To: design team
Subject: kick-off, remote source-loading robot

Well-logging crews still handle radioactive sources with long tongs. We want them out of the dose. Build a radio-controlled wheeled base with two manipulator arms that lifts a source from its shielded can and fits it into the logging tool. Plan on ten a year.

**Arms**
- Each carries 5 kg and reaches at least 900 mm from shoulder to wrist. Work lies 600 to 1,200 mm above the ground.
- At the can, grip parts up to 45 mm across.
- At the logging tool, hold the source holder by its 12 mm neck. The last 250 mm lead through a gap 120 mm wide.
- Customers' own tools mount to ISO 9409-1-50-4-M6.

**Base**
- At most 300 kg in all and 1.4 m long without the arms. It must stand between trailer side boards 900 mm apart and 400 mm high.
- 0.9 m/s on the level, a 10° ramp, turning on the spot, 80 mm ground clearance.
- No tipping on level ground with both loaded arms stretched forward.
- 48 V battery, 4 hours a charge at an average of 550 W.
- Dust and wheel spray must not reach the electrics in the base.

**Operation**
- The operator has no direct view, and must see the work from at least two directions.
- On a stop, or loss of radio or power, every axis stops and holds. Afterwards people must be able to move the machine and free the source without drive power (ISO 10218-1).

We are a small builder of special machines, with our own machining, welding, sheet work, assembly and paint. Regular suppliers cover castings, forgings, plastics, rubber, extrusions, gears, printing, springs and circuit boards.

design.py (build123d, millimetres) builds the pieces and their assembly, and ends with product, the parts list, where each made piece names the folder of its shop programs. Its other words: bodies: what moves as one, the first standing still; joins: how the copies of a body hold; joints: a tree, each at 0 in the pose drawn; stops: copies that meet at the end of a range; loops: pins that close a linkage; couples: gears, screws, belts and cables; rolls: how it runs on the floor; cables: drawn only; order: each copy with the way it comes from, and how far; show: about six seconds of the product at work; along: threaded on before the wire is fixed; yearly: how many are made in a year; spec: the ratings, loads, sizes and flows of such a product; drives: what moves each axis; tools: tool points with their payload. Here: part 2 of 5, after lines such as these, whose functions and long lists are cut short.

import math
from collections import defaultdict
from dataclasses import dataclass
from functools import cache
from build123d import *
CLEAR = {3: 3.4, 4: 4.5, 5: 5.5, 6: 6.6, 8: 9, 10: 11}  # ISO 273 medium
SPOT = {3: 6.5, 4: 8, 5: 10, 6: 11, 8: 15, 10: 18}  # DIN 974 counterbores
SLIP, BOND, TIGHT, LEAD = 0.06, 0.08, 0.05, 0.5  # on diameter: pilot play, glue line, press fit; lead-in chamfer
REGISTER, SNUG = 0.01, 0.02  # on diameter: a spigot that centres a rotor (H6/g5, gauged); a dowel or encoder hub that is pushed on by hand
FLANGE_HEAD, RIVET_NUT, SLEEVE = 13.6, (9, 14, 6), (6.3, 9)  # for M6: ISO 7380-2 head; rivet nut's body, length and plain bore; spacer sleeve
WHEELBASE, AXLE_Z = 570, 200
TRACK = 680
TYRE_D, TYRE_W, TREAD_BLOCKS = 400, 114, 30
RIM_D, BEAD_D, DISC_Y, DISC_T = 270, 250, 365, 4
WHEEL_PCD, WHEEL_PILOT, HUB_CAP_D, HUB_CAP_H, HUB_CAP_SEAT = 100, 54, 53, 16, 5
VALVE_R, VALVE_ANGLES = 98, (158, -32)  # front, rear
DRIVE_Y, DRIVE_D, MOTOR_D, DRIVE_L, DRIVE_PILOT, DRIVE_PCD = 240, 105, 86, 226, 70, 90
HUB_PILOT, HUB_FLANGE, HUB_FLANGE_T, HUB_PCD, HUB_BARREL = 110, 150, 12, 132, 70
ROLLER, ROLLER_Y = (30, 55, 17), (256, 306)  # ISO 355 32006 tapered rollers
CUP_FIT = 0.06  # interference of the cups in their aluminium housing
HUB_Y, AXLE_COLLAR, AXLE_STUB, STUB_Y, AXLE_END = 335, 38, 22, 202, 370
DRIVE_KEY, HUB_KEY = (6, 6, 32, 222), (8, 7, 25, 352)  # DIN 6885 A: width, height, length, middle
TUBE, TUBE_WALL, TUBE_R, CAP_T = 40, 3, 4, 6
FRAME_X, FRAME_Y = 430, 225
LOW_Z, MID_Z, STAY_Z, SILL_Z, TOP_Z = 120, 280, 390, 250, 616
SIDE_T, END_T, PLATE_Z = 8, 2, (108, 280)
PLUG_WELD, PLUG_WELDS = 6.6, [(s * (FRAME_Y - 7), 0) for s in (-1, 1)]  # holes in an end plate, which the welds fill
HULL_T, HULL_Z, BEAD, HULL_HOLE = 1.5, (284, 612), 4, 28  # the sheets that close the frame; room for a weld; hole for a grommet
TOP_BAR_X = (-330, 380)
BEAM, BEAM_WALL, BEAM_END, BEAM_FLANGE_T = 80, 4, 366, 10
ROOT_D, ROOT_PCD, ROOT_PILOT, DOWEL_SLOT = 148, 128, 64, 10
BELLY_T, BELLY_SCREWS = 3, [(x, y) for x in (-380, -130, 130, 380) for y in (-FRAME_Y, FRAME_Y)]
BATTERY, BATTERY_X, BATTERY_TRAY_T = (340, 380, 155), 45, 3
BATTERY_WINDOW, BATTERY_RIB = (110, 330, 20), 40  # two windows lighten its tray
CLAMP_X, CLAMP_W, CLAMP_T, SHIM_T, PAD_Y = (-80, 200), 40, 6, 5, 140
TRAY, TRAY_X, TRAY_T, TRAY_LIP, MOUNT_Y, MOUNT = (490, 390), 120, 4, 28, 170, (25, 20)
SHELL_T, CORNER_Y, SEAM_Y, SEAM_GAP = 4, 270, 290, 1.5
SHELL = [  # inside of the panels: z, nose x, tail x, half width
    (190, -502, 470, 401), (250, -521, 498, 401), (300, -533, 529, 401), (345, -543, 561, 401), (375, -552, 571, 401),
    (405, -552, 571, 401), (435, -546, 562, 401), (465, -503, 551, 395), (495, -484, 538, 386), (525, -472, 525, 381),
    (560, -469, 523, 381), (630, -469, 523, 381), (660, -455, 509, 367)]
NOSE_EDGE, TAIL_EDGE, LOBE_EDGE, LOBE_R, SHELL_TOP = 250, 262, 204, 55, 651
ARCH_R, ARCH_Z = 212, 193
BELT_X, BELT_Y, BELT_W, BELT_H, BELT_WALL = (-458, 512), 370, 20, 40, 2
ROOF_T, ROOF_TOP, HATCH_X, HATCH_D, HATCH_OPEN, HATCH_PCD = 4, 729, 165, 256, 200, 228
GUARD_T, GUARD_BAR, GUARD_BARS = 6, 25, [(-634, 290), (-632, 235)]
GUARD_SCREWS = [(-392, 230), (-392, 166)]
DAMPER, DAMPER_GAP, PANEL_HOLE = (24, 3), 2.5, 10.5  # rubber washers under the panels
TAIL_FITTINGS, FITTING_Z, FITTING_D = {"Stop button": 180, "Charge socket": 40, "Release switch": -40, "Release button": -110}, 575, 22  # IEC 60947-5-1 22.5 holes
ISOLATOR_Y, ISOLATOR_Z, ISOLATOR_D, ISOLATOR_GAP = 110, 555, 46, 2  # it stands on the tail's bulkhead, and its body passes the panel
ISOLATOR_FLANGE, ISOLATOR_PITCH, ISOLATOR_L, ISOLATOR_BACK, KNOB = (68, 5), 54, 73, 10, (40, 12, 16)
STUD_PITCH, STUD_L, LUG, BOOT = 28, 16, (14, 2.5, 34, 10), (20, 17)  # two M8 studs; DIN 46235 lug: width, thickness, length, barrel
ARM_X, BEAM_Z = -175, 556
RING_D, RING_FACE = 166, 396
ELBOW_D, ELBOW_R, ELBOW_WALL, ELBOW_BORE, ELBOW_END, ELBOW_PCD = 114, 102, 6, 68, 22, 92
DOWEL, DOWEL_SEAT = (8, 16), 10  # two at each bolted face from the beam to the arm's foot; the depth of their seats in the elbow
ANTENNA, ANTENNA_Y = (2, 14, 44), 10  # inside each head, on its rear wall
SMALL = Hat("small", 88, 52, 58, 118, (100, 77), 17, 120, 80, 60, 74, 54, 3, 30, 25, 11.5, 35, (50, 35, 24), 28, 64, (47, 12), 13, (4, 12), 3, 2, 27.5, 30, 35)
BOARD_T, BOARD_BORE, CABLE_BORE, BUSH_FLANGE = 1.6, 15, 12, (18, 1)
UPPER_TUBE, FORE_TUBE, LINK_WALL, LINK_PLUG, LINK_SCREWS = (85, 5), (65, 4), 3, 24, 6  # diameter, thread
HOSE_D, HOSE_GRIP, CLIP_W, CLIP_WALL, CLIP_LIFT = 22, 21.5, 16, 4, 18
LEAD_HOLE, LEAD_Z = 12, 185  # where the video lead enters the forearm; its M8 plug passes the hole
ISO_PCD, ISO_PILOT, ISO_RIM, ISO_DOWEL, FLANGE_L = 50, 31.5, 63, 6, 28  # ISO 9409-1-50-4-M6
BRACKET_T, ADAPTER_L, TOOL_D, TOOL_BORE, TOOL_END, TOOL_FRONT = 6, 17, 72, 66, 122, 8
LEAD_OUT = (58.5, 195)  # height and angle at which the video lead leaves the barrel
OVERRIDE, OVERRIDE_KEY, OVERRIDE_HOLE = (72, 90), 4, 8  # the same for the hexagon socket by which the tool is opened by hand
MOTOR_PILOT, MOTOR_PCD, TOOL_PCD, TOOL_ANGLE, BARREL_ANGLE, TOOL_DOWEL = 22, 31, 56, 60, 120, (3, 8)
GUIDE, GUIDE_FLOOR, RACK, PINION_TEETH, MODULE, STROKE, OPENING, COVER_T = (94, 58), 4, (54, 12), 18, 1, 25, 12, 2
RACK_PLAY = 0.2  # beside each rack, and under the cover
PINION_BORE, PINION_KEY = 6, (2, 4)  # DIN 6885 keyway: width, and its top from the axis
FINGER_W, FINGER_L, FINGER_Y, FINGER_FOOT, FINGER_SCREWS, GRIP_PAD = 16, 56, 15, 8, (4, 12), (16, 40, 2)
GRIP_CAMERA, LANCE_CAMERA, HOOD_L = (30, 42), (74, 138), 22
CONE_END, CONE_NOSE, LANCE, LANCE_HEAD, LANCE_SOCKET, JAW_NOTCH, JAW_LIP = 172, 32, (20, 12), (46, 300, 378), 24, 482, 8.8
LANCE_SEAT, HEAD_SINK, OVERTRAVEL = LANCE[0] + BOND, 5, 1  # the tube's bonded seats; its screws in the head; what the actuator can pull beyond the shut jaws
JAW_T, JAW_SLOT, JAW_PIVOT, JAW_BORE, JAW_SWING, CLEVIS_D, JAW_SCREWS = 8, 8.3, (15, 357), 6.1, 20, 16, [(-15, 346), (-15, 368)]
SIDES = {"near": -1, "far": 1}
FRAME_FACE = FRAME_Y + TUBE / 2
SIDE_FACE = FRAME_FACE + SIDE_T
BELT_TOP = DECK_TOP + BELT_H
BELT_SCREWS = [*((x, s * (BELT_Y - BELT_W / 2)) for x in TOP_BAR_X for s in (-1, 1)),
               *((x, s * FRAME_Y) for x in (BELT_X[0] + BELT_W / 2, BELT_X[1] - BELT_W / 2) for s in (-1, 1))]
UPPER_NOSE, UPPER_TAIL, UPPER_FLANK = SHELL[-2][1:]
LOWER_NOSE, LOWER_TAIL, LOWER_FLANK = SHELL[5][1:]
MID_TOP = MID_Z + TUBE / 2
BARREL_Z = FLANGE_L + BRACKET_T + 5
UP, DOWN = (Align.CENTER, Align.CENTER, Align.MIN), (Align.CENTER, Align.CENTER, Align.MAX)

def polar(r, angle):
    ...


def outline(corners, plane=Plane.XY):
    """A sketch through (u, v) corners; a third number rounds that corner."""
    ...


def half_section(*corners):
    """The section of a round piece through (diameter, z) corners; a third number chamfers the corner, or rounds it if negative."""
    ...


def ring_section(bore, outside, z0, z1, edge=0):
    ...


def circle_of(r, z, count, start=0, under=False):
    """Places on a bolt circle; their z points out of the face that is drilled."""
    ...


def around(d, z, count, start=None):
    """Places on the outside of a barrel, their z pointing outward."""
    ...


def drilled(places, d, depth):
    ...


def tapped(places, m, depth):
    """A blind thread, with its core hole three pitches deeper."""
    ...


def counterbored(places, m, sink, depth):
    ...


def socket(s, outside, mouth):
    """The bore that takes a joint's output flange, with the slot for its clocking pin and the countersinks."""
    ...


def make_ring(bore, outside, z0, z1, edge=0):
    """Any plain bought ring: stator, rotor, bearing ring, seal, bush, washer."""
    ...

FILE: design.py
def make_hose_clip(link):
    """Slit collar that a screw draws shut. The hose slides in the upper arm's eye, and ends fast in the forearm's."""
    r, eye = link[0] / 2, HOSE_GRIP if link is FORE_TUBE else HOSE_D + 3
    with BuildPart() as clip:
        with BuildSketch():
            Circle(r + CLIP_WALL)
            with Locations((r + CLIP_LIFT, 0)):
                Circle(eye / 2 + CLIP_WALL)
                Circle(eye / 2, mode=Mode.SUBTRACT)
            with Locations((-r - 8, 0)):
                Rectangle(16, 16)
            Circle(r, mode=Mode.SUBTRACT)
            with Locations((-r - 8, 0)):
                Rectangle(20, 2, mode=Mode.SUBTRACT)
        extrude(amount=CLIP_W / 2, both=True)
        drilled([clip_screw(link)], CLEAR[4], 16)
    return clip.part


def clip_screw(link):
    return Pos(-link[0] / 2 - 10, 8, 0) * Rot(-90, 0, 0)


def make_tool_flange():
    """ISO 9409-1-50-4-M6 face on a socket for the last joint."""
    with BuildPart() as flange:
        revolve(half_section((20, 0), (SMALL.neck, 0, 1), (SMALL.neck, FLANGE_L - 10), (ISO_RIM, FLANGE_L - 7), (ISO_RIM, FLANGE_L, LEAD), (ISO_PILOT, FLANGE_L, LEAD), (ISO_PILOT, FLANGE_L - 6), (20, FLANGE_L - 6)), Axis.Z)
        socket(SMALL, SMALL.neck, Rot(180, 0, 0))
        drilled(circle_of(ISO_PCD / 2, FLANGE_L, 4, 45), 6, FLANGE_L)
        drilled(circle_of(ISO_PCD / 2, FLANGE_L, 1), ISO_DOWEL, 7)
    return flange.part


# ================================================================ Tools
def tool_screws(z, under=False):
    return [at for start in (TOOL_ANGLE, -TOOL_ANGLE) for at in circle_of(TOOL_PCD / 2, z, 2, start, under)]


def tool_dowels(z, under=False):
    return circle_of(TOOL_PCD / 2, z, 2, 0, under)


def camera_screws(x):
    return [Pos(x - 8, y, 0) * Rot(180, 0, 0) for y in (-7, 7)]


def make_camera_bracket(*lugs):
    """Plate between flange and adapter, with a lug for each camera or lamp of the tool."""
    with BuildPart() as bracket:
        with BuildSketch():
            Circle(TOOL_D / 2)
            for x, width, angle in lugs:
                with Locations(Rot(0, 0, angle) * Pos(x / 2 - 1, 0)):
                    RectangleRounded(x - 2, width, 5)
            Circle(ISO_PILOT / 2 + 0.25, mode=Mode.SUBTRACT)
            with PolarLocations(ISO_PCD / 2, 4, 45):
                Circle(CLEAR[6] / 2, mode=Mode.SUBTRACT)
            with Locations((ISO_PCD / 2, 0)):
                Circle(ISO_DOWEL / 2 + 0.2, mode=Mode.SUBTRACT)
        extrude(amount=BRACKET_T)
        drilled([Rot(0, 0, angle) * at for x, _, angle in lugs for at in camera_screws(x)], CLEAR[4], BRACKET_T)
    return bracket.part


def make_tool_adapter():
    back, pilot, plug = FLANGE_L + BRACKET_T, ISO_PILOT - SLIP, TOOL_BORE - SLIP
    with BuildPart() as adapter:
        revolve(half_section((26, FLANGE_L - 5, LEAD), (pilot, FLANGE_L - 5, LEAD), (pilot, back), (TOOL_D, back, 0.3), (TOOL_D, BARREL_Z), (plug, BARREL_Z), (plug, back + ADAPTER_L, LEAD), (26, back + ADAPTER_L, LEAD)), Axis.Z)
        counterbored(circle_of(ISO_PCD / 2, back + ADAPTER_L, 4, 45), 6, ADAPTER_L - 8, ADAPTER_L)
        drilled(circle_of(ISO_PCD / 2, back, 1, under=True), ISO_DOWEL + 0.1, 7)
        tapped(around(plug, BARREL_Z + 6.5, 4, BARREL_ANGLE), 4, 8)
    return adapter.part


BARREL_PORT = around(TOOL_D, LEAD_OUT[0], 1, LEAD_OUT[1])[0]


def override(d):
    return around(d, OVERRIDE[0], 1, OVERRIDE[1])[0]


def make_tool_barrel():
    """Holds the gripper's gearmotor or the lance's actuator."""
    with BuildPart() as barrel:
        revolve(half_section((TOOL_BORE, BARREL_Z, LEAD), (TOOL_D, BARREL_Z, 0.3), (TOOL_D, TOOL_END, LEAD), (MOTOR_PILOT, TOOL_END), (MOTOR_PILOT, TOOL_END - TOOL_FRONT, LEAD), (TOOL_BORE, TOOL_END - TOOL_FRONT)), Axis.Z)
        drilled(around(TOOL_D, BARREL_Z + 6.5, 4, 0), CLEAR[4], 4)
        drilled([BARREL_PORT], LEAD_HOLE, 4)
        drilled([override(TOOL_D)], OVERRIDE_HOLE, 4)
        counterbored(circle_of(MOTOR_PCD / 2, TOOL_END, 4, 0), 3, 3.5, TOOL_FRONT)
        drilled(tool_screws(TOOL_END), 4, TOOL_FRONT)
        drilled(tool_dowels(TOOL_END), TOOL_DOWEL[0], TOOL_DOWEL[1] / 2)
    return barrel.part


PINION_R = MODULE * PINION_TEETH / 2
RACK_Z = TOOL_END + GUIDE_FLOOR
GUIDE_TOP = RACK_Z + RACK[1] + RACK_PLAY
FINGER_Z = RACK_Z + RACK[1]
RACK_END = GRIP_PAD[2] + FINGER_W


def make_gripper_guide():
    """Two channels for the racks, and the pinion's pocket between them."""
    with BuildPart() as guide:
        with BuildSketch(Plane.XY.offset(TOOL_END)):
            RectangleRounded(*GUIDE, 5)
        extrude(amount=GUIDE_TOP - TOOL_END)
        with BuildSketch(Plane.XY.offset(RACK_Z)):
            with Locations(*((0, s * (PINION_R - MODULE + RACK[1] / 2)) for s in (-1, 1))):
                Rectangle(GUIDE[0], RACK[1] + RACK_PLAY)
            Rectangle(2 * PINION_R + 4, 2 * PINION_R)
        extrude(amount=RACK[1] + 1, mode=Mode.SUBTRACT)
        drilled([Pos(0, 0, RACK_Z)], 10, GUIDE_FLOOR)
        drilled(tool_screws(GUIDE_TOP), CLEAR[4], GUIDE_TOP - TOOL_END)
        drilled(tool_dowels(TOOL_END, under=True), TOOL_DOWEL[0] + SNUG, TOOL_DOWEL[1] / 2 + 1)
    return guide.part


def make_gripper_cover():
    """Keeps the racks in; its slots end the fingers' stroke."""
    with BuildPart() as cover:
        with BuildSketch():
            RectangleRounded(*GUIDE, 5)
            with Locations(*((s * (GRIP_PAD[2] + (FINGER_W + STROKE) / 2), s * FINGER_Y) for s in (-1, 1))):
                Rectangle(FINGER_W + STROKE, FINGER_FOOT + 0.6, mode=Mode.SUBTRACT)
        extrude(amount=COVER_T)
        drilled(tool_screws(COVER_T), CLEAR[4], COVER_T)
    return cover.part


BACKLASH, FLANK = 0.08, math.radians(20)


def make_pinion():
    base, root, tip = PINION_R * math.cos(FLANK), PINION_R - 1.25 * MODULE, PINION_R + MODULE
    involute = lambda r: math.tan(a := math.acos(min(base / r, 1))) - a
    half = lambda r: math.degrees((math.pi * MODULE / 2 - BACKLASH) / (2 * PINION_R) + involute(PINION_R) - involute(r))
    radii = [base + (tip - base) * k / 4 for k in range(5)]
    with BuildPart() as pinion:
        with BuildSketch():
            with BuildLine():
                for k in range(PINION_TEETH):
                    a = k * 360 / PINION_TEETH
                    for way in (-1, 1):
                        Line(polar(root, a + way * half(base)), polar(base, a + way * half(base)))
                        Spline(*(polar(r, a + way * half(r)) for r in radii))
                    Line(polar(tip, a - half(tip)), polar(tip, a + half(tip)))
                    Line(polar(root, a + half(base)), polar(root, a + 360 / PINION_TEETH - half(base)))
            make_face()
            Circle(PINION_BORE / 2, mode=Mode.SUBTRACT)
            Rectangle(PINION_KEY[1], PINION_KEY[0] + 0.04, align=(Align.MIN, Align.CENTER), mode=Mode.SUBTRACT)
        extrude(amount=RACK[1] - 1)
    return pinion.part


RACK_GAPS = range(-11, 2)


def rack_gap_x(k):
    return k * math.pi * MODULE


def make_rack():
    """Drawn with its finger shut; its teeth point to -y."""
    tip, half = PINION_R - MODULE, lambda y: math.pi * MODULE / 4 + BACKLASH / 2 - y * math.tan(FLANK)
    with BuildPart() as rack:
        with Locations((RACK_END - RACK[0] / 2, tip + RACK[1] / 2, 0)):
            Box(RACK[0], RACK[1], RACK[1], align=UP)
        with BuildSketch():
            with Locations(*((rack_gap_x(k), PINION_R) for k in RACK_GAPS)):
                Polygon((half(-MODULE), -MODULE), (half(1.25 * MODULE), 1.25 * MODULE), (-half(1.25 * MODULE), 1.25 * MODULE), (-half(-MODULE), -MODULE), align=None)
        extrude(amount=RACK[1], mode=Mode.SUBTRACT)
        tapped([Pos(GRIP_PAD[2] + x, FINGER_Y, RACK[1]) for x in FINGER_SCREWS], 3, 7)
    return rack.part


def make_finger():
    """Its foot passes through the cover; a bridge brings the blade to the middle."""
    y0, y1, foot, bridge = FINGER_Y - FINGER_FOOT / 2, FINGER_Y + FINGER_FOOT / 2, COVER_T + 3, COVER_T + 9
    with BuildPart() as finger:
        extrude(outline([(y0, 0), (y1, 0), (y1, bridge), (8, bridge, 2.5), (8, FINGER_L, 2), (-8, FINGER_L, 2), (-8, foot), (y0, foot, 2.5)], Plane.YZ), FINGER_W, dir=(1, 0, 0))
        drilled([Pos(x, FINGER_Y, bridge) for x in FINGER_SCREWS], CLEAR[3], bridge)
    return finger.part


def make_finger_pad():
    with BuildPart() as pad:
        with BuildSketch():
            RectangleRounded(GRIP_PAD[1], GRIP_PAD[0], 2)
        extrude(amount=GRIP_PAD[2])
    return pad.part


def make_tool_motor(d, length):
    """Case of the gripper's gearmotor or the lance's actuator, with the room in which its output moves, and the socket of its hand override."""
    face = TOOL_END - TOOL_FRONT
    with BuildPart() as motor:
        revolve(half_section((0, face - length), (d, face - length, 1), (d, face), (MOTOR_PILOT - SLIP, face), (MOTOR_PILOT - SLIP, face + 3), (10.1, face + 3), (10.1, face - 5), (16.2, face - 5), (16.2, face - 16), (0, face - 16)), Axis.Z)
        drilled(circle_of(MOTOR_PCD / 2, face, 4, 0), 3, 8)
        with BuildSketch(Plane(override(d))):
            RegularPolygon(OVERRIDE_KEY / 2, 6, major_radius=False)
        extrude(amount=-5, mode=Mode.SUBTRACT)
    return motor.part


def make_gripper_shaft():
    """The gearmotor's output, with its key."""
    face, end = TOOL_END - TOOL_FRONT, PINION_BORE - 0.03
    with BuildPart() as shaft:
        revolve(half_section((0, face - 15.9), (16, face - 15.9), (16, face - 5.1), (10, face - 5.1), (10, face + 4), (8, face + 4), (8, RACK_Z + 0.5), (end, RACK_Z + 0.5), (end, FINGER_Z - 0.5, 0.3), (0, FINGER_Z - 0.5)), Axis.Z)
        with BuildSketch(Plane.YZ * Pos(0, RACK_Z + RACK[1] / 2)):
            SlotOverall(10, PINION_KEY[0], rotation=90)
        extrude(amount=PINION_KEY[1] - 0.2)
    return shaft.part


PULL = 2 * JAW_PIVOT[0] * math.tan(math.radians(JAW_SWING / 2))
CLEVIS_Z = JAW_PIVOT[1] + PULL / 2
ROD_L = 224


def make_actuator_rod():
    """Drawn pushed out, against its stop. It pulls until its force is reached, so the jaws close on the holder without fine setting."""
    face, stroke = TOOL_END - TOOL_FRONT, PULL + OVERTRAVEL
    with BuildPart() as rod:
        revolve(half_section((0, face - 16 + stroke), (16, face - 16 + stroke), (16, face - 5), (10, face - 5), (10, face + 14), (6, face + 14), (6, face), (0, face)), Axis.Z)
    return rod.part


def make_lance_cone():
    with BuildPart() as cone:
        revolve(half_section((40, TOOL_END), (TOOL_D, TOOL_END, LEAD), (TOOL_D, TOOL_END + 10), (CONE_NOSE, CONE_END - 16), (CONE_NOSE, CONE_END, LEAD), (LANCE_SEAT, CONE_END, LEAD), (LANCE_SEAT, CONE_END - LANCE_SOCKET), (14, CONE_END - LANCE_SOCKET), (14, TOOL_END + 22), (40, TOOL_END + 9)), Axis.Z)
        counterbored(tool_screws(CONE_END), 4, CONE_END - TOOL_END - 8, CONE_END - TOOL_END)
        drilled(tool_dowels(TOOL_END, under=True), TOOL_DOWEL[0] + SNUG, TOOL_DOWEL[1] / 2 + 1)
        drilled(around(CONE_NOSE, CONE_END - 8, 2), CLEAR[4], 7)
    return cone.part


LANCE_Z = (CONE_END - LANCE_SOCKET, LANCE_HEAD[1] + LANCE_SOCKET)


def make_lance_tube():
    with BuildPart() as tube:
        revolve(ring_section(LANCE[1], LANCE[0], *LANCE_Z, LEAD), Axis.Z)
        drilled([at for z in (CONE_END - 8, LANCE_HEAD[1] + 12) for at in around(LANCE[0], z, 2)], 4, 5)
    return tube.part


def across(x, z, y):
    """A place on the +y side of the lance."""
    return Pos(x, y, z) * Rot(-90, 0, 0)


HEAD_FLATS, HEAD_SLOT, JAW_SHOULDER, CLEVIS_SCREW = (11.8, -14), 338, 16, around(CLEVIS_D, -25.5, 1, 0)[0]


def lance_head_section():
    d, z0, z1 = LANCE_HEAD
    return half_section((LANCE_SEAT, z0, LEAD), (d, z0, 4), (d, z1, 1), (CLEVIS_D, z1), (CLEVIS_D, LANCE_Z[1]), (LANCE_SEAT, LANCE_Z[1]))


def make_lance_head():
    """Slotted for both jaws; the clevis slides in its bore, and a key reaches its set screw through a hole."""
    d, z0, z1 = LANCE_HEAD
    with BuildPart() as head:
        revolve(lance_head_section(), Axis.Z)
        with Locations((0, 0, HEAD_SLOT)):
            Box(d, JAW_SLOT, z1, align=UP, mode=Mode.SUBTRACT)
        with Locations(*((0, y + math.copysign(10, y), HEAD_SLOT) for y in HEAD_FLATS)):
            Box(d, 20, z1, align=UP, mode=Mode.SUBTRACT)
        counterbored(around(d, z0 + 12, 2), 4, HEAD_SINK, 14)
        drilled(around(d, CLEVIS_Z + CLEVIS_SCREW.position.Z, 1, 0), CLEAR[4], (d - CLEVIS_D) / 2 + 1)
        drilled([across(*JAW_PIVOT, HEAD_FLATS[0])], 6, HEAD_FLATS[0])
        drilled([across(*JAW_PIVOT, 0)], 5, d / 2)
        drilled([across(*at, HEAD_FLATS[0]) for at in JAW_SCREWS], 4.2, d)
    return head.part


def make_jaw_screw():
    """Shoulder screw, about the end of its shoulder."""
    with BuildPart() as screw:
        revolve(half_section((0, -9.5), (5, -9.5, LEAD), (5, 0), (5.98, 0), (5.98, JAW_SHOULDER), (10, JAW_SHOULDER), (10, JAW_SHOULDER + 4.5, LEAD), (0, JAW_SHOULDER + 4.5)), Axis.Z)
        with BuildSketch(Plane.XY.offset(JAW_SHOULDER + 4.5)):
            RegularPolygon(1.5, 6, major_radius=False)
        extrude(amount=-2.5, mode=Mode.SUBTRACT)
    return screw.part


def make_clevis():
    """Drawn about its pin."""
    with BuildPart() as clevis:
        revolve(ring_section(0, CLEVIS_D - 0.1, -29, 6, LEAD), Axis.Z)
        with Locations((0, 0, -11)):
            Box(CLEVIS_D, JAW_T + 0.4, 20, align=UP, mode=Mode.SUBTRACT)
        tapped([Pos(0, 0, -29) * Rot(180, 0, 0)], 6, 11)
        drilled([across(0, 0, CLEVIS_D / 2)], 4, CLEVIS_D)
        drilled([CLEVIS_SCREW], 3, CLEVIS_D / 2 - 2)
    return clevis.part


def make_fixed_jaw():
    """Drawn flat: its x runs along the lance, its y toward the moving jaw. It is screwed to one cheek of the head, so that the slot stays open."""
    z = LANCE_HEAD[2]
    with BuildPart() as jaw:
        extrude(outline([(HEAD_SLOT + 1, -23), (z + 60, -23, 40), (512, -8, 4), (512, JAW_LIP, 3), (JAW_NOTCH + 9, JAW_LIP), (JAW_NOTCH, 1, 2), (JAW_NOTCH - 9, JAW_LIP), (z + 62, 10, 20), (z + 22, 18, 6), (z + 3, -9, 4), (HEAD_SLOT + 1, -9)]), JAW_T)
        drilled([Pos(z, x, JAW_T) for x, z in JAW_SCREWS], 4, JAW_T)
    return jaw.part


def make_moving_jaw():
    """Drawn flat and open, about its pivot; the fork below takes the clevis pin. Both notches close round the neck of the source's holder."""
    with BuildPart() as jaw:
        add(extrude(outline([(-6, 4), (30, 41, 20), (130, 60, 4), (138, 44, 2), (128, 40), (117, 44, 2), (111, 34), (92, 40, 10), (38, 28, 15), (5, -6)]), JAW_T, mode=Mode.PRIVATE))
        with BuildSketch():
            Circle(8)
            with Locations(Rot(0, 0, JAW_SWING / 2) * Pos(0, -10)):
                RectangleRounded(11, 20, 2)
            with Locations(Rot(0, 0, JAW_SWING / 2) * Pos(0, -20)):
                SlotOverall(16, 4.2, rotation=90, mode=Mode.SUBTRACT)
        extrude(amount=JAW_T)
        drilled([Pos(0, 0, JAW_T)], JAW_BORE, JAW_T)
    return jaw.part


def make_camera(d, length, lens):
    """A bought sealed camera or lamp that looks along +z and is screwed on by its back."""
    with BuildPart() as camera:
        revolve(half_section((0, 0), (d, 0, -d / 15), (d, length - 8), (d - 6, length - 8), (d - 6, length), (lens, length), (lens, length - 1), (0, length - 1)), Axis.Z)
        drilled(camera_screws(0), 4, 9)
    return camera.part


def make_camera_hood():
    d = LANCE_CAMERA[0]
    with BuildPart() as hood:
        revolve(half_section((d - 5.8, 0), (d, 0), (d + 2, HOOD_L, -1), (d - 5, HOOD_L), (d - 16, 8.5), (d - 5.8, 8.5)), Axis.Z)
    return hood.part


# ================================================================ Frame: welded steel tube
def make_box_tube(length, side=TUBE, wall=TUBE_WALL, holes=()):
    """Square tube along x, about its middle; holes are (place, diameter), through one wall."""
    with BuildPart() as tube:
        with BuildSketch(Plane.YZ):
            RectangleRounded(side, side, TUBE_R + wall - TUBE_WALL)
            RectangleRounded(side - 2 * wall, side - 2 * wall, TUBE_R - TUBE_WALL, mode=Mode.SUBTRACT)
        extrude(amount=length / 2, both=True)
        for at, d in holes:
            drilled([at], d, wall + 1)
    return tube.part


def on_top(x):
    return Pos(x, 0, TUBE / 2)


def underneath(x):
    return Pos(x, 0, -TUBE / 2) * Rot(180, 0, 0)


STAND_OFF = CAP_T + DAMPER_GAP
TOP_RAIL = (UPPER_NOSE + STAND_OFF, UPPER_TAIL - STAND_OFF)
TOP_BAR = (FRAME_FACE, UPPER_FLANK - STAND_OFF)
FRAME_TUBES = {  # length, holes
    "Corner post": (TOP_Z - LOW_Z, ()),
    "Lower rail": (2 * FRAME_X - TUBE, [(underneath(x), RIVET_NUT[0]) for x, _ in BELLY_SCREWS[::2]]),
    "Middle rail": (2 * FRAME_X - TUBE, [(on_top(x), RIVET_NUT[0]) for x in CLAMP_X]),
    "Top rail": (TOP_RAIL[1] - TOP_RAIL[0], [(on_top(x - sum(TOP_RAIL) / 2), RIVET_NUT[0]) for x, _ in BELT_SCREWS[4::2]]),
    "Cross tube": (2 * FRAME_Y - TUBE, ()),
    "Beam post": (BEAM_Z - BEAM / 2 - MID_TOP, ()),
    "Top bar": (TOP_BAR[1] - TOP_BAR[0], [(on_top(BELT_SCREWS[1][1] - sum(TOP_BAR) / 2), RIVET_NUT[0])]),
    "Sill bar": (LOWER_FLANK - STAND_OFF - SIDE_FACE, ()),
    "Nose stay": (-LOWER_NOSE - STAND_OFF - FRAME_X - TUBE / 2, ()),
    "Tail stay": (LOWER_TAIL - STAND_OFF - FRAME_X - TUBE / 2, ())}
BEAM_WINDOW_Y, WINDOW_D = 120, 24


def make_frame_tube(name):
    length, holes = FRAME_TUBES[name]
    return make_box_tube(length, holes=holes)


def make_cross_beam():
    """Carries both outriggers; the harnesses enter by two holes in its rear wall."""
    return make_box_tube(2 * BEAM_END, BEAM, BEAM_WALL, [(Pos(s * BEAM_WINDOW_Y, -BEAM / 2, 0) * Rot(90, 0, 0), WINDOW_D) for s in (-1, 1)])


def make_tube_cap():
    """Closes a stay, and takes one screw of a panel."""
    with BuildPart() as cap:
        with BuildSketch():
            RectangleRounded(TUBE - 2, TUBE - 2, TUBE_R)
        extrude(amount=CAP_T)
        drilled([Pos(0, 0, CAP_T)], 6, CAP_T)
    return cap.part


def make_beam_flange():
    """Faced, bored and drilled after it is welded to the beam. One dowel of the outrigger's ring has a hole, the other a slot."""
    hole, slot = root_dowels(BEAM_FLANGE_T)
    with BuildPart() as flange:
        with BuildSketch():
            Circle(ROOT_D / 2)
            Circle(ROOT_PILOT / 2 + 0.15, mode=Mode.SUBTRACT)
            with PolarLocations(ROOT_PCD / 2, 8, 22.5):
                Circle(CLEAR[8] / 2, mode=Mode.SUBTRACT)
            with Locations((slot.position.X, 0)):
                SlotOverall(DOWEL_SLOT, DOWEL[0] + SNUG, mode=Mode.SUBTRACT)
        extrude(amount=BEAM_FLANGE_T)
        drilled([hole], DOWEL[0] + SNUG, BEAM_FLANGE_T)
    return flange.part


def make_side_plate():
    """Drawn flat, y upward; it carries two wheel drives and a cheek of the nose guard."""
    with BuildPart() as plate:
        with BuildSketch():
            with Locations((0, sum(PLATE_Z) / 2)):
                RectangleRounded(2 * FRAME_X + 20, PLATE_Z[1] - PLATE_Z[0], 8)
            with Locations(*((s * WHEELBASE / 2, AXLE_Z) for s in (-1, 1))):
                Circle(HUB_PILOT / 2 + 0.15, mode=Mode.SUBTRACT)
        extrude(amount=SIDE_T)
        drilled([Pos(s * WHEELBASE / 2, AXLE_Z, 0) * at for s in (-1, 1) for at in circle_of(HUB_PCD / 2, SIDE_T, 6)], 8, SIDE_T)
        drilled([Pos(x, z, SIDE_T) for x, z in GUARD_SCREWS], 8, SIDE_T)
    return plate.part


def make_end_plate():
    """A plug weld on each corner post holds it flat while its seam is welded."""
    with BuildPart() as plate:
        with BuildSketch():
            RectangleRounded(2 * FRAME_Y + 20, PLATE_Z[1] - PLATE_Z[0], 8)
            with Locations(*PLUG_WELDS):
                Circle(PLUG_WELD / 2, mode=Mode.SUBTRACT)
        extrude(amount=END_T)
    return plate.part


def make_belly_plate():
    with BuildPart() as plate:
        with BuildSketch():
            RectangleRounded(2 * FRAME_X + TUBE - 4, 2 * FRAME_FACE - 4, 10)
            with Locations(*BELLY_SCREWS):
                Circle(CLEAR[6] / 2, mode=Mode.SUBTRACT)
        extrude(amount=BELLY_T)
    return plate.part


HULL_X, HULL_Y = FRAME_X + TUBE / 2 - TUBE_R, FRAME_FACE - TUBE_R


def make_side_wall(way):
    """Drawn flat, y upward. It shuts the electrics off from a wheel, from the cross beam to the front (way -1) or the rear."""
    ends = ARM_X + way, way * HULL_X
    with BuildPart() as wall:
        with BuildSketch():
            with Locations((sum(ends) / 2, sum(HULL_Z) / 2)):
                RectangleRounded(abs(ends[1] - ends[0]), HULL_Z[1] - HULL_Z[0], 2)
            for x, z, side in ((ARM_X, BEAM_Z, BEAM), (ARM_X, TOP_Z, BEAM), (TOP_BAR_X[way > 0], TOP_Z, TUBE)):
                with Locations((x, z)):
                    RectangleRounded(side + 2 * BEAD, side + 2 * BEAD, BEAD, mode=Mode.SUBTRACT)
        extrude(amount=HULL_T)
    return wall.part


def bulkhead_holes(way):
    """The y of a grommet behind each fitting of the nose or the tail."""
    return [at.position.Y for at in fittings(way).values()]


def make_bulkhead(way):
    """Drawn flat, y upward. It closes the front (way -1) or the rear of the frame."""
    with BuildPart() as wall:
        with BuildSketch():
            with Locations((0, sum(HULL_Z) / 2)):
                RectangleRounded(2 * HULL_Y, HULL_Z[1] - HULL_Z[0], 2)
            with Locations(*((s * FRAME_Y, z) for s in (-1, 1) for z in (STAY_Z, TOP_Z))):
                RectangleRounded(TUBE + 2 * BEAD, TUBE + 2 * BEAD, BEAD, mode=Mode.SUBTRACT)
            with Locations(*((y, FITTING_Z) for y in bulkhead_holes(way))):
                Circle(HULL_HOLE / 2, mode=Mode.SUBTRACT)
            if way > 0:
                with Locations((ISOLATOR_Y, ISOLATOR_Z)):
                    Circle(ISOLATOR_D / 2 + 0.5, mode=Mode.SUBTRACT)
                    with Locations(*isolator_screws(0)):
                        Circle(CLEAR[5] / 2, mode=Mode.SUBTRACT)
        extrude(amount=HULL_T)
    return wall.part


def belt_plan(inset):
    """The belt rail's outline from above, drawn in by so much."""
    with BuildSketch() as plan:
        with Locations((sum(BELT_X) / 2, 0)):
            RectangleRounded(BELT_X[1] - BELT_X[0] - 2 * inset, 2 * (BELT_Y - inset), BELT_R - inset)
    return plan.sketch


def make_deck():
    """Roofs the wheel wells, from the frame's top rails out to the belt rail, which is bedded on it."""
    with BuildPart() as deck:
        with BuildSketch():
            add(belt_plan(2))
            with Locations(*BELT_SCREWS):
                Circle(CLEAR[6] / 2, mode=Mode.SUBTRACT)
            RectangleRounded(2 * FRAME_X - TUBE + 2 * TUBE_R, 2 * FRAME_Y - TUBE + 2 * TUBE_R, TUBE_R, mode=Mode.SUBTRACT)
        extrude(amount=HULL_T)
    return deck.part


BATTERY_LIP = 25


def channel(width, lip, t, length):
    """Sheet with its two x edges bent up, on an inside radius of one and a half thicknesses."""
    r, x = 1.5 * t, width / 2
    extrude(outline([(-x, lip), (-x, 0, r + t), (x, 0, r + t), (x, lip), (x - t, lip), (x - t, t, r), (t - x, t, r), (t - x, lip)], Plane.XZ), length / 2, both=True)


BATTERY_TRAY = (BATTERY[0] + 5 * BATTERY_TRAY_T + 1, 2 * FRAME_Y)


def make_battery_tray():
    with BuildPart() as tray:
        channel(BATTERY_TRAY[0], BATTERY_LIP, BATTERY_TRAY_T, BATTERY_TRAY[1])
        with BuildSketch():
            with GridLocations(BATTERY_WINDOW[0] + BATTERY_RIB, 0, 2, 1):
                RectangleRounded(*BATTERY_WINDOW)
        extrude(amount=BATTERY_TRAY_T, mode=Mode.SUBTRACT)
    return tray.part


def make_battery_stop():
    """Stands on the tray, either side of the pack."""
    with BuildPart() as stop:
        Box(BATTERY[0] - 100, BATTERY_LIP - BATTERY_TRAY_T, BATTERY_TRAY_T, align=(Align.CENTER, Align.MIN, Align.MIN))
    return stop.part


CLAMP_L = 2 * FRAME_FACE - 6


def make_clamp_shim():
    """Lifts a clamp bar, so that thick pads can take up the tolerance of pack and frame."""
    with BuildPart() as shim:
        with BuildSketch():
            RectangleRounded(CLAMP_W, TUBE - 2 * TUBE_R, 5)
            Circle(CLEAR[6] / 2, mode=Mode.SUBTRACT)
        extrude(amount=SHIM_T)
    return shim.part


def make_clamp_bar():
    """Holds the battery down, and carries two rubber mounts of the electronics tray."""
    with BuildPart() as bar:
        with BuildSketch():
            RectangleRounded(CLAMP_W, CLAMP_L, 5)
            with Locations((0, -FRAME_Y), (0, FRAME_Y)):
                Circle(CLEAR[6] / 2, mode=Mode.SUBTRACT)
        extrude(amount=CLAMP_T)
        drilled([Pos(0, s * MOUNT_Y, CLAMP_T) for s in (-1, 1)], 6, CLAMP_T)
    return bar.part


PAD = (30, 80, 10)  # firm sponge, squeezed to 7


def make_battery_pad():
    with BuildPart() as pad:
        Box(*PAD, align=UP)
    return pad.part


# ================================================================ Electrics
MOTOR_LEAD_Y = 128
UNITS = {  # bought boxes on the tray: length, width, height; the x and y of each copy
    "Wheel drive": ((100, 36, 75), [(x, s * y) for x, y in ((-50, MOTOR_LEAD_Y), (290, 172)) for s in (-1, 1)]),
    "Arm controller": ((100, 36, 70), [(-50, -84), (-50, 84)]),
    "Computer": ((100, 120, 55), [(-50, 0)]),
    "Converter 24 V": ((80, 50, 32), [(68, -163)]),
    "Converter 12 V": ((80, 50, 32), [(68, -108)]),
    "Network switch": ((80, 50, 26), [(68, 163)]),
    "Radio": ((80, 50, 26), [(68, 108)]),
    "Shunt regulator": ((70, 50, 45), [(173, -108)]),
    "Dose rate meter": ((54, 50, 40), [(156, 160)]),
    "Rescue battery": ((80, 50, 90), [(173, 108)]),
    "Safety relay": ((100, 45, 90), [(290, 90)]),
    "Contactor": ((60, 54, 60), [(290, -122), (290, -64)]),
    "Main fuse": ((70, 26, 28), [(290, 9)]),
    "Drive fuse": ((70, 26, 28), [(290, -20)]),
    "Fuse block": ((70, 24, 28), [(290, 132)])}
EAR, POWER_BOARD, POWER_BOARD_X, POWER_POST = 10, (190, 150), 120, 10
POWER_HOLES = [(86, 0), *((x, s * y) for x, y in ((-88, 68), (-22, 68), (55, 68), (-66, 22), (15, 40), (86, 46)) for s in (-1, 1))]
UNIT_SCREWS = [(x + s * (size[0] + EAR) / 2, y) for size, spots in UNITS.values() for x, y in spots for s in (-1, 1)]
TRAY_WINDOW = (300, 45)

POWER_SOCKETS = {"plus": (80, -23), "minus": (80, 23), "shunt": (-82, 0), **{f"wheel {k}": (x, y) for k, (x, y) in enumerate((x, y) for x in (-5, 35) for y in (-62, 62))},
                 **{f"{arm} {name}": (x, side * y) for arm, side in SIDES.items() for name, x, y in (("arm", -45, 62), ("signal", -72, 62), ("CAN", -84, 44))}, "logic": (-84, -22), "run": (-84, 22), "rescue": (-64, 38)}
POWER_FUSES = {name: (x + 4, y - math.copysign(18, y)) if y else (x + 16, y) for name, (x, y) in POWER_SOCKETS.items() if name.startswith(("wheel", "shunt")) or name.endswith("arm")}


def make_electronics_tray():
    with BuildPart() as tray:
        channel(TRAY[0], TRAY_LIP, TRAY_T, TRAY[1])
        drilled([Pos(x - TRAY_X, s * MOUNT_Y, TRAY_T) for x in CLAMP_X for s in (-1, 1)], CLEAR[6], TRAY_T)
        drilled([Pos(x - TRAY_X, y, TRAY_T) for x, y in UNIT_SCREWS], 4, TRAY_T)
        drilled([Pos(x + POWER_BOARD_X - TRAY_X, y, TRAY_T) for x, y in POWER_HOLES], 3, TRAY_T)
        drilled([Pos(TRAY_WINDOW[0] - TRAY_X, TRAY_WINDOW[1], TRAY_T)], WINDOW_D, TRAY_T)
    return tray.part


def make_power_board():
    """Fuses and sockets of the drive rail."""
    with BuildPart() as board:
        with BuildSketch():
            Rectangle(*POWER_BOARD)
            with Locations(*POWER_HOLES):
                Circle(1.6, mode=Mode.SUBTRACT)
            with Locations(*POWER_FUSES.values()):  # the pegs of the fuse holders
                Circle(1.2, mode=Mode.SUBTRACT)
        extrude(amount=BOARD_T)
    return board.part


def make_unit(name):
    length, width, height = UNITS[name][0]
    with BuildPart() as unit:
        Box(length, width, height, align=UP)
        fillet(unit.edges().filter_by(Axis.Z), 2)
        Box(length + 2 * EAR, min(width, 30) - 6, 3, align=UP)
        drilled([Pos(s * (length + EAR) / 2, 0, 3) for s in (-1, 1)], CLEAR[4], 3)
    return unit.part


def make_battery():
    with BuildPart() as battery:
        Box(*BATTERY, align=UP)
        fillet(battery.edges().filter_by(Axis.Z), 8)
    return battery.part


def make_rubber_mount():
    """M6 stud below, M6 thread above."""
    with BuildPart() as mount:
        revolve(half_section((0, -CLAMP_T), (6, -CLAMP_T), (6, 0), (MOUNT[0], 0), (MOUNT[0], MOUNT[1]), (6, MOUNT[1]), (6, MOUNT[1] - 9), (0, MOUNT[1] - 9)), Axis.Z)
    return mount.part


def make_panel_unit(head, high, behind):
    """A bought fitting for a round panel hole; its z points out of the shell."""
    d = FITTING_D
    with BuildPart() as unit:
        revolve(half_section((0, -SHELL_T - behind), (d - 3, -SHELL_T - behind), (d - 3, -SHELL_T - 12), (d, -SHELL_T - 12), (d, 0), (d + 7, 0), (d + 7, 4), (d, 4), (d, high / 2), (head, high / 2), (head, high, -2), (0, high)), Axis.Z)
    return unit.part


def isolator_screws(z):
    return [Pos(x * ISOLATOR_PITCH / 2, y * ISOLATOR_PITCH / 2, z) for x in (-1, 1) for y in (-1, 1)]


def isolator_studs():
    """The foot of each stud; its z points into the hull, and its y upward."""
    return [Pos(x * STUD_PITCH / 2, 0, -ISOLATOR_BACK) * Rot(0, 180, 0) for x in (-1, 1)]


def make_isolator():
    """Its flange lies on z = 0, and z points out of the hull. A rib parts the two studs."""
    side, thick = ISOLATOR_FLANGE
    with BuildPart() as switch:
        revolve(half_section((0, -ISOLATOR_BACK), (ISOLATOR_D, -ISOLATOR_BACK, 1), (ISOLATOR_D, ISOLATOR_L, -2), (KNOB[0], ISOLATOR_L), (KNOB[0], ISOLATOR_L + 4, -1), (0, ISOLATOR_L + 4)), Axis.Z)
        with BuildSketch():
            RectangleRounded(side, side, 6)
        extrude(amount=thick)
        with BuildSketch(Plane.XY.offset(ISOLATOR_L)):
            SlotOverall(KNOB[0] - 2, KNOB[1], rotation=90)
        extrude(amount=KNOB[2])
        with Locations(*isolator_studs()):
            Cylinder(4, STUD_L, align=UP)
        with Locations((0, 0, -ISOLATOR_BACK)):
            Box(3, ISOLATOR_D - 6, STUD_L, align=DOWN)
        drilled(isolator_screws(thick), CLEAR[5], thick)
    return switch.part


def make_cable_lug():
    """About its eye; the barrel points to -y."""
    width, thick, length, barrel = LUG
    with BuildPart() as lug:
        with BuildSketch():
            with Locations((0, -5)):
                SlotCenterToCenter(10, width, rotation=90)
        extrude(amount=thick)
        with Locations(Pos(0, -length, barrel / 2) * Rot(-90, 0, 0)):
            Cylinder(barrel / 2, length - 14, align=UP)
        drilled([Pos(0, 0, thick)], 8.4, thick)
    return lug.part


def make_stud_boot():
    """Pushed on the end of a stud, over its nut."""
    (d, bore), tip = BOOT, STUD_L - LUG[1]
    with BuildPart() as boot:
        revolve(half_section((bore, 0), (d, 0), (d, tip + 2, -3), (0, tip + 2), (0, tip), (7.8, tip), (7.8, 8, LEAD), (bore, 8)), Axis.Z)
    return boot.part


def make_antenna():
    with BuildPart() as antenna:
        with BuildSketch(Plane.YZ):
            RectangleRounded(*ANTENNA[1:], 2)
        extrude(amount=-ANTENNA[0])
    return antenna.part


# ================================================================ Wheels and their drives; z is the distance from the middle of the robot
def keyway(d, key, depth):
    """A DIN 6885 seat in the +x side of a shaft."""
    with BuildSketch(Plane(Pos(d / 2 - depth, 0, key[3]) * Rot(0, 90, 0))) as seat:
        SlotOverall(key[2], key[0])
    extrude(seat.sketch, depth + 1, mode=Mode.SUBTRACT)


def key_depth(key):
    return key[1] / 2 + 0.5


def key_top(d, key):
    return d / 2 - key_depth(key) + key[1] + 0.3


def make_key(key):
    with BuildPart() as part:
        with BuildSketch():
            SlotOverall(key[2] - 0.2, key[0])
        extrude(amount=key[1])
    return part.part


def keyed_bore(d, key, z0, z1):
    with BuildSketch(Plane.XY.offset(z0)) as bore:
        Circle(d / 2)
        Rectangle(key_top(d, key), key[0] + 0.04, align=(Align.MIN, Align.CENTER))
    extrude(bore.sketch, z1 - z0, mode=Mode.SUBTRACT)


NUT_Y, COLLAR_Y = ROLLER_Y[0] - 7, ROLLER_Y[1] + ROLLER[2]


def make_axle():
    stub, seat = AXLE_STUB - 0.04, ROLLER[0]
    with BuildPart() as axle:
        revolve(half_section((0, STUB_Y), (stub, STUB_Y, 1), (stub, NUT_Y - 5), (seat, NUT_Y - 5, 1), (seat, COLLAR_Y), (AXLE_COLLAR, COLLAR_Y, 1), (AXLE_COLLAR, HUB_Y + 1, LEAD), (seat - 0.04, HUB_Y + 1), (seat - 0.04, AXLE_END, 1), (0, AXLE_END)), Axis.Z)
        keyway(AXLE_STUB, DRIVE_KEY, key_depth(DRIVE_KEY))
        keyway(seat, HUB_KEY, key_depth(HUB_KEY))
        tapped([Pos(0, 0, AXLE_END)], 10, 20)
    return axle.part


def make_hub_housing():
    """Two tapered rollers back to back; the gearmotor is spigoted to its inner face."""
    inner, outer, face, cup = ROLLER_Y[0] + ROLLER[2], ROLLER_Y[1], SIDE_FACE + HUB_FLANGE_T, ROLLER[1] - CUP_FIT
    with BuildPart() as housing:
        revolve(half_section((DRIVE_PILOT, DRIVE_Y, LEAD), (HUB_PILOT, DRIVE_Y, 1), (HUB_PILOT, SIDE_FACE), (HUB_FLANGE, SIDE_FACE, LEAD), (HUB_FLANGE, face, 1), (HUB_BARREL, face, -2), (HUB_BARREL, HUB_Y - 1, 1),
                             (cup, HUB_Y - 1, LEAD), (cup, outer), (cup - 7, outer), (cup - 7, inner), (cup, inner), (cup, ROLLER_Y[0] - 2, LEAD), (DRIVE_PILOT, ROLLER_Y[0] - 2)), Axis.Z)
        drilled(circle_of(HUB_PCD / 2, face, 6), CLEAR[8], HUB_FLANGE_T)
        counterbored(circle_of(DRIVE_PCD / 2, face, 4, 45), 6, 8, face - DRIVE_Y)
    return housing.part


def make_wheel_hub():
    with BuildPart() as hub:
        revolve(half_section((ROLLER[0], HUB_Y + 1, LEAD), (56, HUB_Y + 1, 1), (56, DISC_Y - 14, -2), (124, DISC_Y - 14, 1), (124, DISC_Y, 1), (WHEEL_PILOT - 0.1, DISC_Y), (WHEEL_PILOT - 0.1, AXLE_END + 1, 1), (ROLLER[0], AXLE_END + 1, LEAD)), Axis.Z)
        keyed_bore(ROLLER[0], HUB_KEY, HUB_Y, AXLE_END + 2)
        drilled(circle_of(WHEEL_PCD / 2, DISC_Y, 4, 45), 10, 14)
    return hub.part


def make_hub_cap():
    """Its screw draws the hub against the axle's collar; the wheel comes off over it."""
    with BuildPart() as cap:
        revolve(half_section((CLEAR[10], 0), (HUB_CAP_D, 0, LEAD), (HUB_CAP_D, HUB_CAP_H, -6), (SPOT[10], HUB_CAP_H, LEAD), (SPOT[10], HUB_CAP_SEAT), (CLEAR[10], HUB_CAP_SEAT)), Axis.Z)
    return cap.part


def make_roller_cone():
    with BuildPart() as cone:
        revolve(half_section((ROLLER[0], 0), (41, 0), (49, ROLLER[2] - 4), (44, ROLLER[2] - 4), (44, ROLLER[2]), (ROLLER[0], ROLLER[2])), Axis.Z)
    return cone.part


def make_roller_cup():
    with BuildPart() as cup:
        revolve(half_section((41.3, 0), (ROLLER[1], 0), (ROLLER[1], ROLLER[2] - 4), (49.3, ROLLER[2] - 4)), Axis.Z)
    return cup.part


def make_gearmotor():
    """Planetary gear, brushless motor, brake and encoder in one case."""
    z, rear = DRIVE_Y, DRIVE_Y - DRIVE_L
    with BuildPart() as motor:
        revolve(half_section((0, rear), (78, rear, 3), (78, rear + 40), (MOTOR_D, rear + 40), (MOTOR_D, z - 96), (DRIVE_D, z - 96, 2), (DRIVE_D, z, 1), (DRIVE_PILOT - SLIP, z), (DRIVE_PILOT - SLIP, z + 3),
                             (40.2, z + 3), (40.2, z - 6), (60.2, z - 6), (60.2, z - 45), (0, z - 45)), Axis.Z)
        drilled(circle_of(DRIVE_PCD / 2, z, 4, 45), 6, 15)
    return motor.part


def make_gearmotor_output():
    z = DRIVE_Y
    with BuildPart() as output:
        revolve(half_section((0, z - 44.9), (60, z - 44.9), (60, z - 6.1), (40, z - 6.1), (40, z + 2), (0, z + 2)), Axis.Z)
        keyed_bore(AXLE_STUB, DRIVE_KEY, STUB_Y - 2, z + 3)
    return output.part


RIM_Y = (TRACK / 2 - TYRE_W / 2 + 6, TRACK / 2 + TYRE_W / 2 - 6)


def make_rim():
    """Pressed steel 10 inch rim with a dished disc."""
    (a, b), t, face = RIM_Y, 3, DISC_Y + DISC_T
    with BuildPart() as rim:
        revolve(half_section((WHEEL_PILOT, DISC_Y), (138, DISC_Y, -6), (160, DISC_Y + 12, -6), (186, DISC_Y + 12, -4), (214, DISC_Y - 10), (214, a + 20), (BEAD_D - 2 * t, a + 12), (BEAD_D - 2 * t, a - t, -4), (RIM_D, a - t), (RIM_D, a), (BEAD_D, a),
                             (BEAD_D, a + 14), (220, a + 22), (220, b - 22), (BEAD_D, b - 14), (BEAD_D, b), (RIM_D, b), (RIM_D, b + t, -1), (BEAD_D - 2 * t, b + t, -4), (BEAD_D - 2 * t, b - 12, -2), (214, b - 20), (214, DISC_Y - 3),
                             (189, face + 11, -6), (158, face + 11, -8), (136, face, -4), (WHEEL_PILOT, face)), Axis.Z)
        drilled(circle_of(WHEEL_PCD / 2, face, 4, 45), CLEAR[10], DISC_T)
        drilled(circle_of(WHEEL_PCD / 2 + 4, face, 4), 9, DISC_T)
        revolve(Pos(VALVE_R, 0, 0) * half_section((0, DISC_Y + 6), (13, DISC_Y + 6), (13, DISC_Y + 20), (0, DISC_Y + 20)), Axis((VALVE_R, 0, 0), (0, 0, 1)), mode=Mode.SUBTRACT)
    return rim.part


def make_valve():
    with BuildPart() as valve:
        revolve(half_section((0, 0), (13, 0), (13, 10, -1), (9, 14), (9, 22, -1), (0, 22)), Axis.Z)
    return valve.part


def make_tyre():
    (a, b), mid, half = RIM_Y, TRACK / 2, TYRE_W / 2
    wall = lambda s, bead: [(BEAD_D, bead), (RIM_D + 4, bead), (316, mid + s * (half + 2), -50), (378, mid + s * (half - 5), -16), (TYRE_D, mid + s * 24, -40)]
    lining = lambda s, bead: [(BEAD_D, bead - s * 11), (316, mid + s * (half - 8), -30), (366, mid + s * 40, -15), (374, mid + s * 15)]
    with BuildPart() as tyre:
        revolve(half_section(*wall(-1, a), *wall(1, b)[::-1], *lining(1, b), *lining(-1, a)[::-1]), Axis.Z)
        for s in (-1, 1):
            revolve(ring_section(TYRE_D - 14, TYRE_D + 2, mid + s * 11 - 3, mid + s * 11 + 3), Axis.Z, mode=Mode.SUBTRACT)
            with Locations(*(at * Rot(0, -s * 20, 0) for at in circle_of(TYRE_D / 2 - 4, mid + s * 43, TREAD_BLOCKS, 3 * s))):
                Box(18, 11, 42, mode=Mode.SUBTRACT)
    return tyre.part


# ================================================================ Nose guard
def make_guard_cheek():
    """Drawn flat, y upward; it reaches out under the nose."""
    with BuildPart() as cheek:
        with BuildSketch():
            add(outline([(-376, 150, 5), (-376, 246, 5), (-540, 246, 10), (-563, 372, 4), (-577, 372, 4), (-590, 332, 20), (-655, 303, 12), (-655, 274, 12), (-618, 262, 5), (-652, 250, 12), (-652, 213, 12), (-408, 213, 12), (-408, 150, 5)]))
            add(outline([(-608, 298, 4), (-574, 318, 4), (-568, 280, 4)]), mode=Mode.SUBTRACT)
            with Locations(*GUARD_SCREWS):
                Circle(CLEAR[8] / 2, mode=Mode.SUBTRACT)
            with Locations(*GUARD_BARS):
                Circle(GUARD_BAR / 2 + 0.15, mode=Mode.SUBTRACT)
        extrude(amount=GUARD_T)
    return cheek.part


GUARD_BAR_L, GUARD_WALL = 2 * (SIDE_FACE + GUARD_T + 4), 2.5


def make_guard_bar():
    """Bumper and towing bar."""
    return make_ring(GUARD_BAR - 2 * GUARD_WALL, GUARD_BAR, -GUARD_BAR_L / 2, GUARD_BAR_L / 2)


def make_tube_plug():
    """Bedded in adhesive sealant, it closes an end of a guard bar; its z points out of the bar."""
    shank = GUARD_BAR - 2 * GUARD_WALL - 2 * BOND
    with BuildPart() as plug:
        revolve(half_section((0, 0), (shank - 4, 0), (shank - 4, -12), (shank, -12, 1), (shank, 0), (GUARD_BAR, 0), (GUARD_BAR, 4, -2), (0, 4)), Axis.Z)
    return plug.part


def shell_row(z):
    """Nose, tail and half width at a height, on curves through the rows that never overshoot them."""
    z = min(max(z, SHELL[0][0]), SHELL[-1][0])
    k = max(i for i, row in enumerate(SHELL[:-1]) if row[0] <= z)
    rate = lambda i, j: (SHELL[i + 1][j] - SHELL[i][j]) / (SHELL[i + 1][0] - SHELL[i][0])

    def slope(i, j):
        p, q = rate(max(i - 1, 0), j), rate(min(i, len(SHELL) - 2), j)
        return 2 * p * q / (p + q) if p * q > 0 else 0

    a, b = SHELL[k:k + 2]
    h = b[0] - a[0]
    t = (z - a[0]) / h
    return [(1 + 2 * t) * (1 - t) ** 2 * a[j] + t * (1 - t) ** 2 * h * slope(k, j) + t * t * (3 - 2 * t) * b[j] + t * t * (t - 1) * h * slope(k + 1, j) for j in (1, 2, 3)]


@cache
def shell_body(wall):
    """The body inside the panels, grown by a wall."""
    with BuildPart() as body:
        for z in range(SHELL[0][0], SHELL[-1][0] + 1, 10):
            near = [(shell_row(z + wall * math.sin(k / 20)), wall * math.cos(k / 20)) for k in range(-26, 27)]
            nose, tail, half = min(r[0] - out for r, out in near), max(r[1] + out for r, out in near), max(r[2] + out for r, out in near)
            with BuildSketch(Plane.XY.offset(z)):
                with Locations(((nose + tail) / 2, 0)):
                    RectangleRounded(tail - nose, 2 * half, half - CORNER_Y)
        loft()
    return body.part


def flank_edge():
    """The flank as seen from the side: two arches that the wheels pass through, a lobe between them, and a notch by which it drops off the outrigger."""
    with BuildSketch(Plane.XZ) as edge:
        Polygon((-600, SHELL_TOP), (-600, NOSE_EDGE), (-WHEELBASE / 2, NOSE_EDGE), (-WHEELBASE / 2, LOBE_EDGE), (WHEELBASE / 2, LOBE_EDGE), (WHEELBASE / 2, TAIL_EDGE), (600, TAIL_EDGE), (600, SHELL_TOP), align=None)
        with Locations(*((s * WHEELBASE / 2, ARCH_Z) for s in (-1, 1))):
            Circle(ARCH_R, mode=Mode.SUBTRACT)
        fillet(edge.vertices().group_by(Axis.Y)[0], LOBE_R)
        with Locations((ARM_X, BEAM_Z)):
            Circle(RING_D / 2 + SEAM_GAP, mode=Mode.SUBTRACT)
            Rectangle(ELBOW_D + 4, RING_D, align=(Align.CENTER, Align.MIN), mode=Mode.SUBTRACT)  # behind the elbow
    return edge.sketch


def flank_screws(side):
    spots = [*((x, UPPER_FLANK, TOP_Z) for x in TOP_BAR_X), (0, LOWER_FLANK, SILL_Z)]
    return [Pos(x, side * (y + SHELL_T), z) * Rot(-90 * side, 0, 0) for x, y, z in spots]


def on_end(x, y, z):
    """A place on the outside of the nose or the tail."""
    return Pos(x + math.copysign(SHELL_T, x), y, z) * Rot(0, math.copysign(90, x), 0)


def end_screws(way):
    rows = ((UPPER_TAIL, TOP_Z), (LOWER_TAIL, STAY_Z)) if way > 0 else ((UPPER_NOSE, TOP_Z), (LOWER_NOSE, STAY_Z))
    return [on_end(x, s * FRAME_Y, z) for x, z in rows for s in (-1, 1)]


def fittings(way):
    return {name: on_end(UPPER_TAIL, y, FITTING_Z) for name, y in TAIL_FITTINGS.items()} if way > 0 else {"Driving camera": on_end(UPPER_NOSE, 0, FITTING_Z)}


ISOLATOR_HOLE = on_end(UPPER_TAIL + 2, ISOLATOR_Y, ISOLATOR_Z)  # the panel begins to swell there


def shell_panel(blank):
    """What the shell has inside a blank."""
    add(shell_body(SHELL_T) & blank)
    add(shell_body(0), mode=Mode.SUBTRACT)


def make_flank(side):
    """side: -1 near, 1 far. Its upper and lower walls are flat, with a shoulder between them."""
    with BuildPart() as flank:
        shell_panel(extrude(Pos(0, side * (SEAM_Y + SEAM_GAP), 0) * flank_edge(), 200, dir=(0, side, 0), mode=Mode.PRIVATE))
        drilled(flank_screws(side), PANEL_HOLE, SHELL_T + 1)
    return flank.part


def make_end_panel(way):
    """way: -1 nose, 1 tail."""
    edge = TAIL_EDGE if way > 0 else NOSE_EDGE
    with BuildPart() as panel:
        shell_panel(Pos(way * 500, 0, edge) * Box(400, 2 * SEAM_Y, SHELL_TOP - edge, align=UP, mode=Mode.PRIVATE))
        drilled(end_screws(way), PANEL_HOLE, SHELL_T + 1)
        drilled(list(fittings(way).values()), FITTING_D + 0.5, SHELL_T + 1)
        if way > 0:
            drilled([ISOLATOR_HOLE], ISOLATOR_D + 2 * ISOLATOR_GAP, SHELL_T + 3)
    return panel.part


BELT_R = BELT_Y - CORNER_Y


def make_belt_rail():
    """One half of the dark rail between shell and roof, about its mid height; the other is the same, turned over."""
    (x0, x1), y = BELT_X, SEAM_GAP / 2
    with BuildPart() as rail:
        for wall, mode in ((0, Mode.ADD), (BELT_WALL, Mode.SUBTRACT)):
            a, b = wall, BELT_W - wall
            plan = outline([(x0 + a, y), (x0 + a, BELT_Y - a, BELT_R - a), (x1 - a, BELT_Y - a, BELT_R - a), (x1 - a, y), (x1 - b, y), (x1 - b, BELT_Y - b, BELT_R - b), (x0 + b, BELT_Y - b, BELT_R - b), (x0 + b, y)])
            extrude(plan, BELT_H / 2 - wall, both=True, mode=mode)
        drilled([Pos(x, y, BELT_H / 2) for x, y in BELT_SCREWS if y > 0], SLEEVE[1] + 0.5, BELT_H)
    return rail.part


ROOF_FLAT, ROOF_R = HATCH_D / 2 + 6, BELT_R - BELT_W


def roof_body(lift):
    """The room under the roof, raised by a wall: from inside the belt rail up to the flat under the hatch."""
    (x0, x1), half = BELT_X, BELT_Y - BELT_W
    with BuildPart() as body:
        with BuildSketch(Plane.XY.offset(BELT_TOP + lift)):
            with Locations(((x0 + x1) / 2, 0)):
                RectangleRounded(x1 - x0 - 2 * BELT_W, 2 * half, ROOF_R)
        with BuildSketch(Plane.XY.offset(ROOF_TOP + lift)):
            with Locations((HATCH_X, 0)):
                RectangleRounded(2 * ROOF_FLAT, 2 * ROOF_FLAT, ROOF_FLAT - 10)
        loft(ruled=True)
    return body.part


def roof_edge():
    return Pos(0, 0, BELT_TOP) * belt_plan(0)


def hatch_screws(z):
    return [Pos(HATCH_X, 0, 0) * at for at in circle_of(HATCH_PCD / 2, z, 4, 45)]
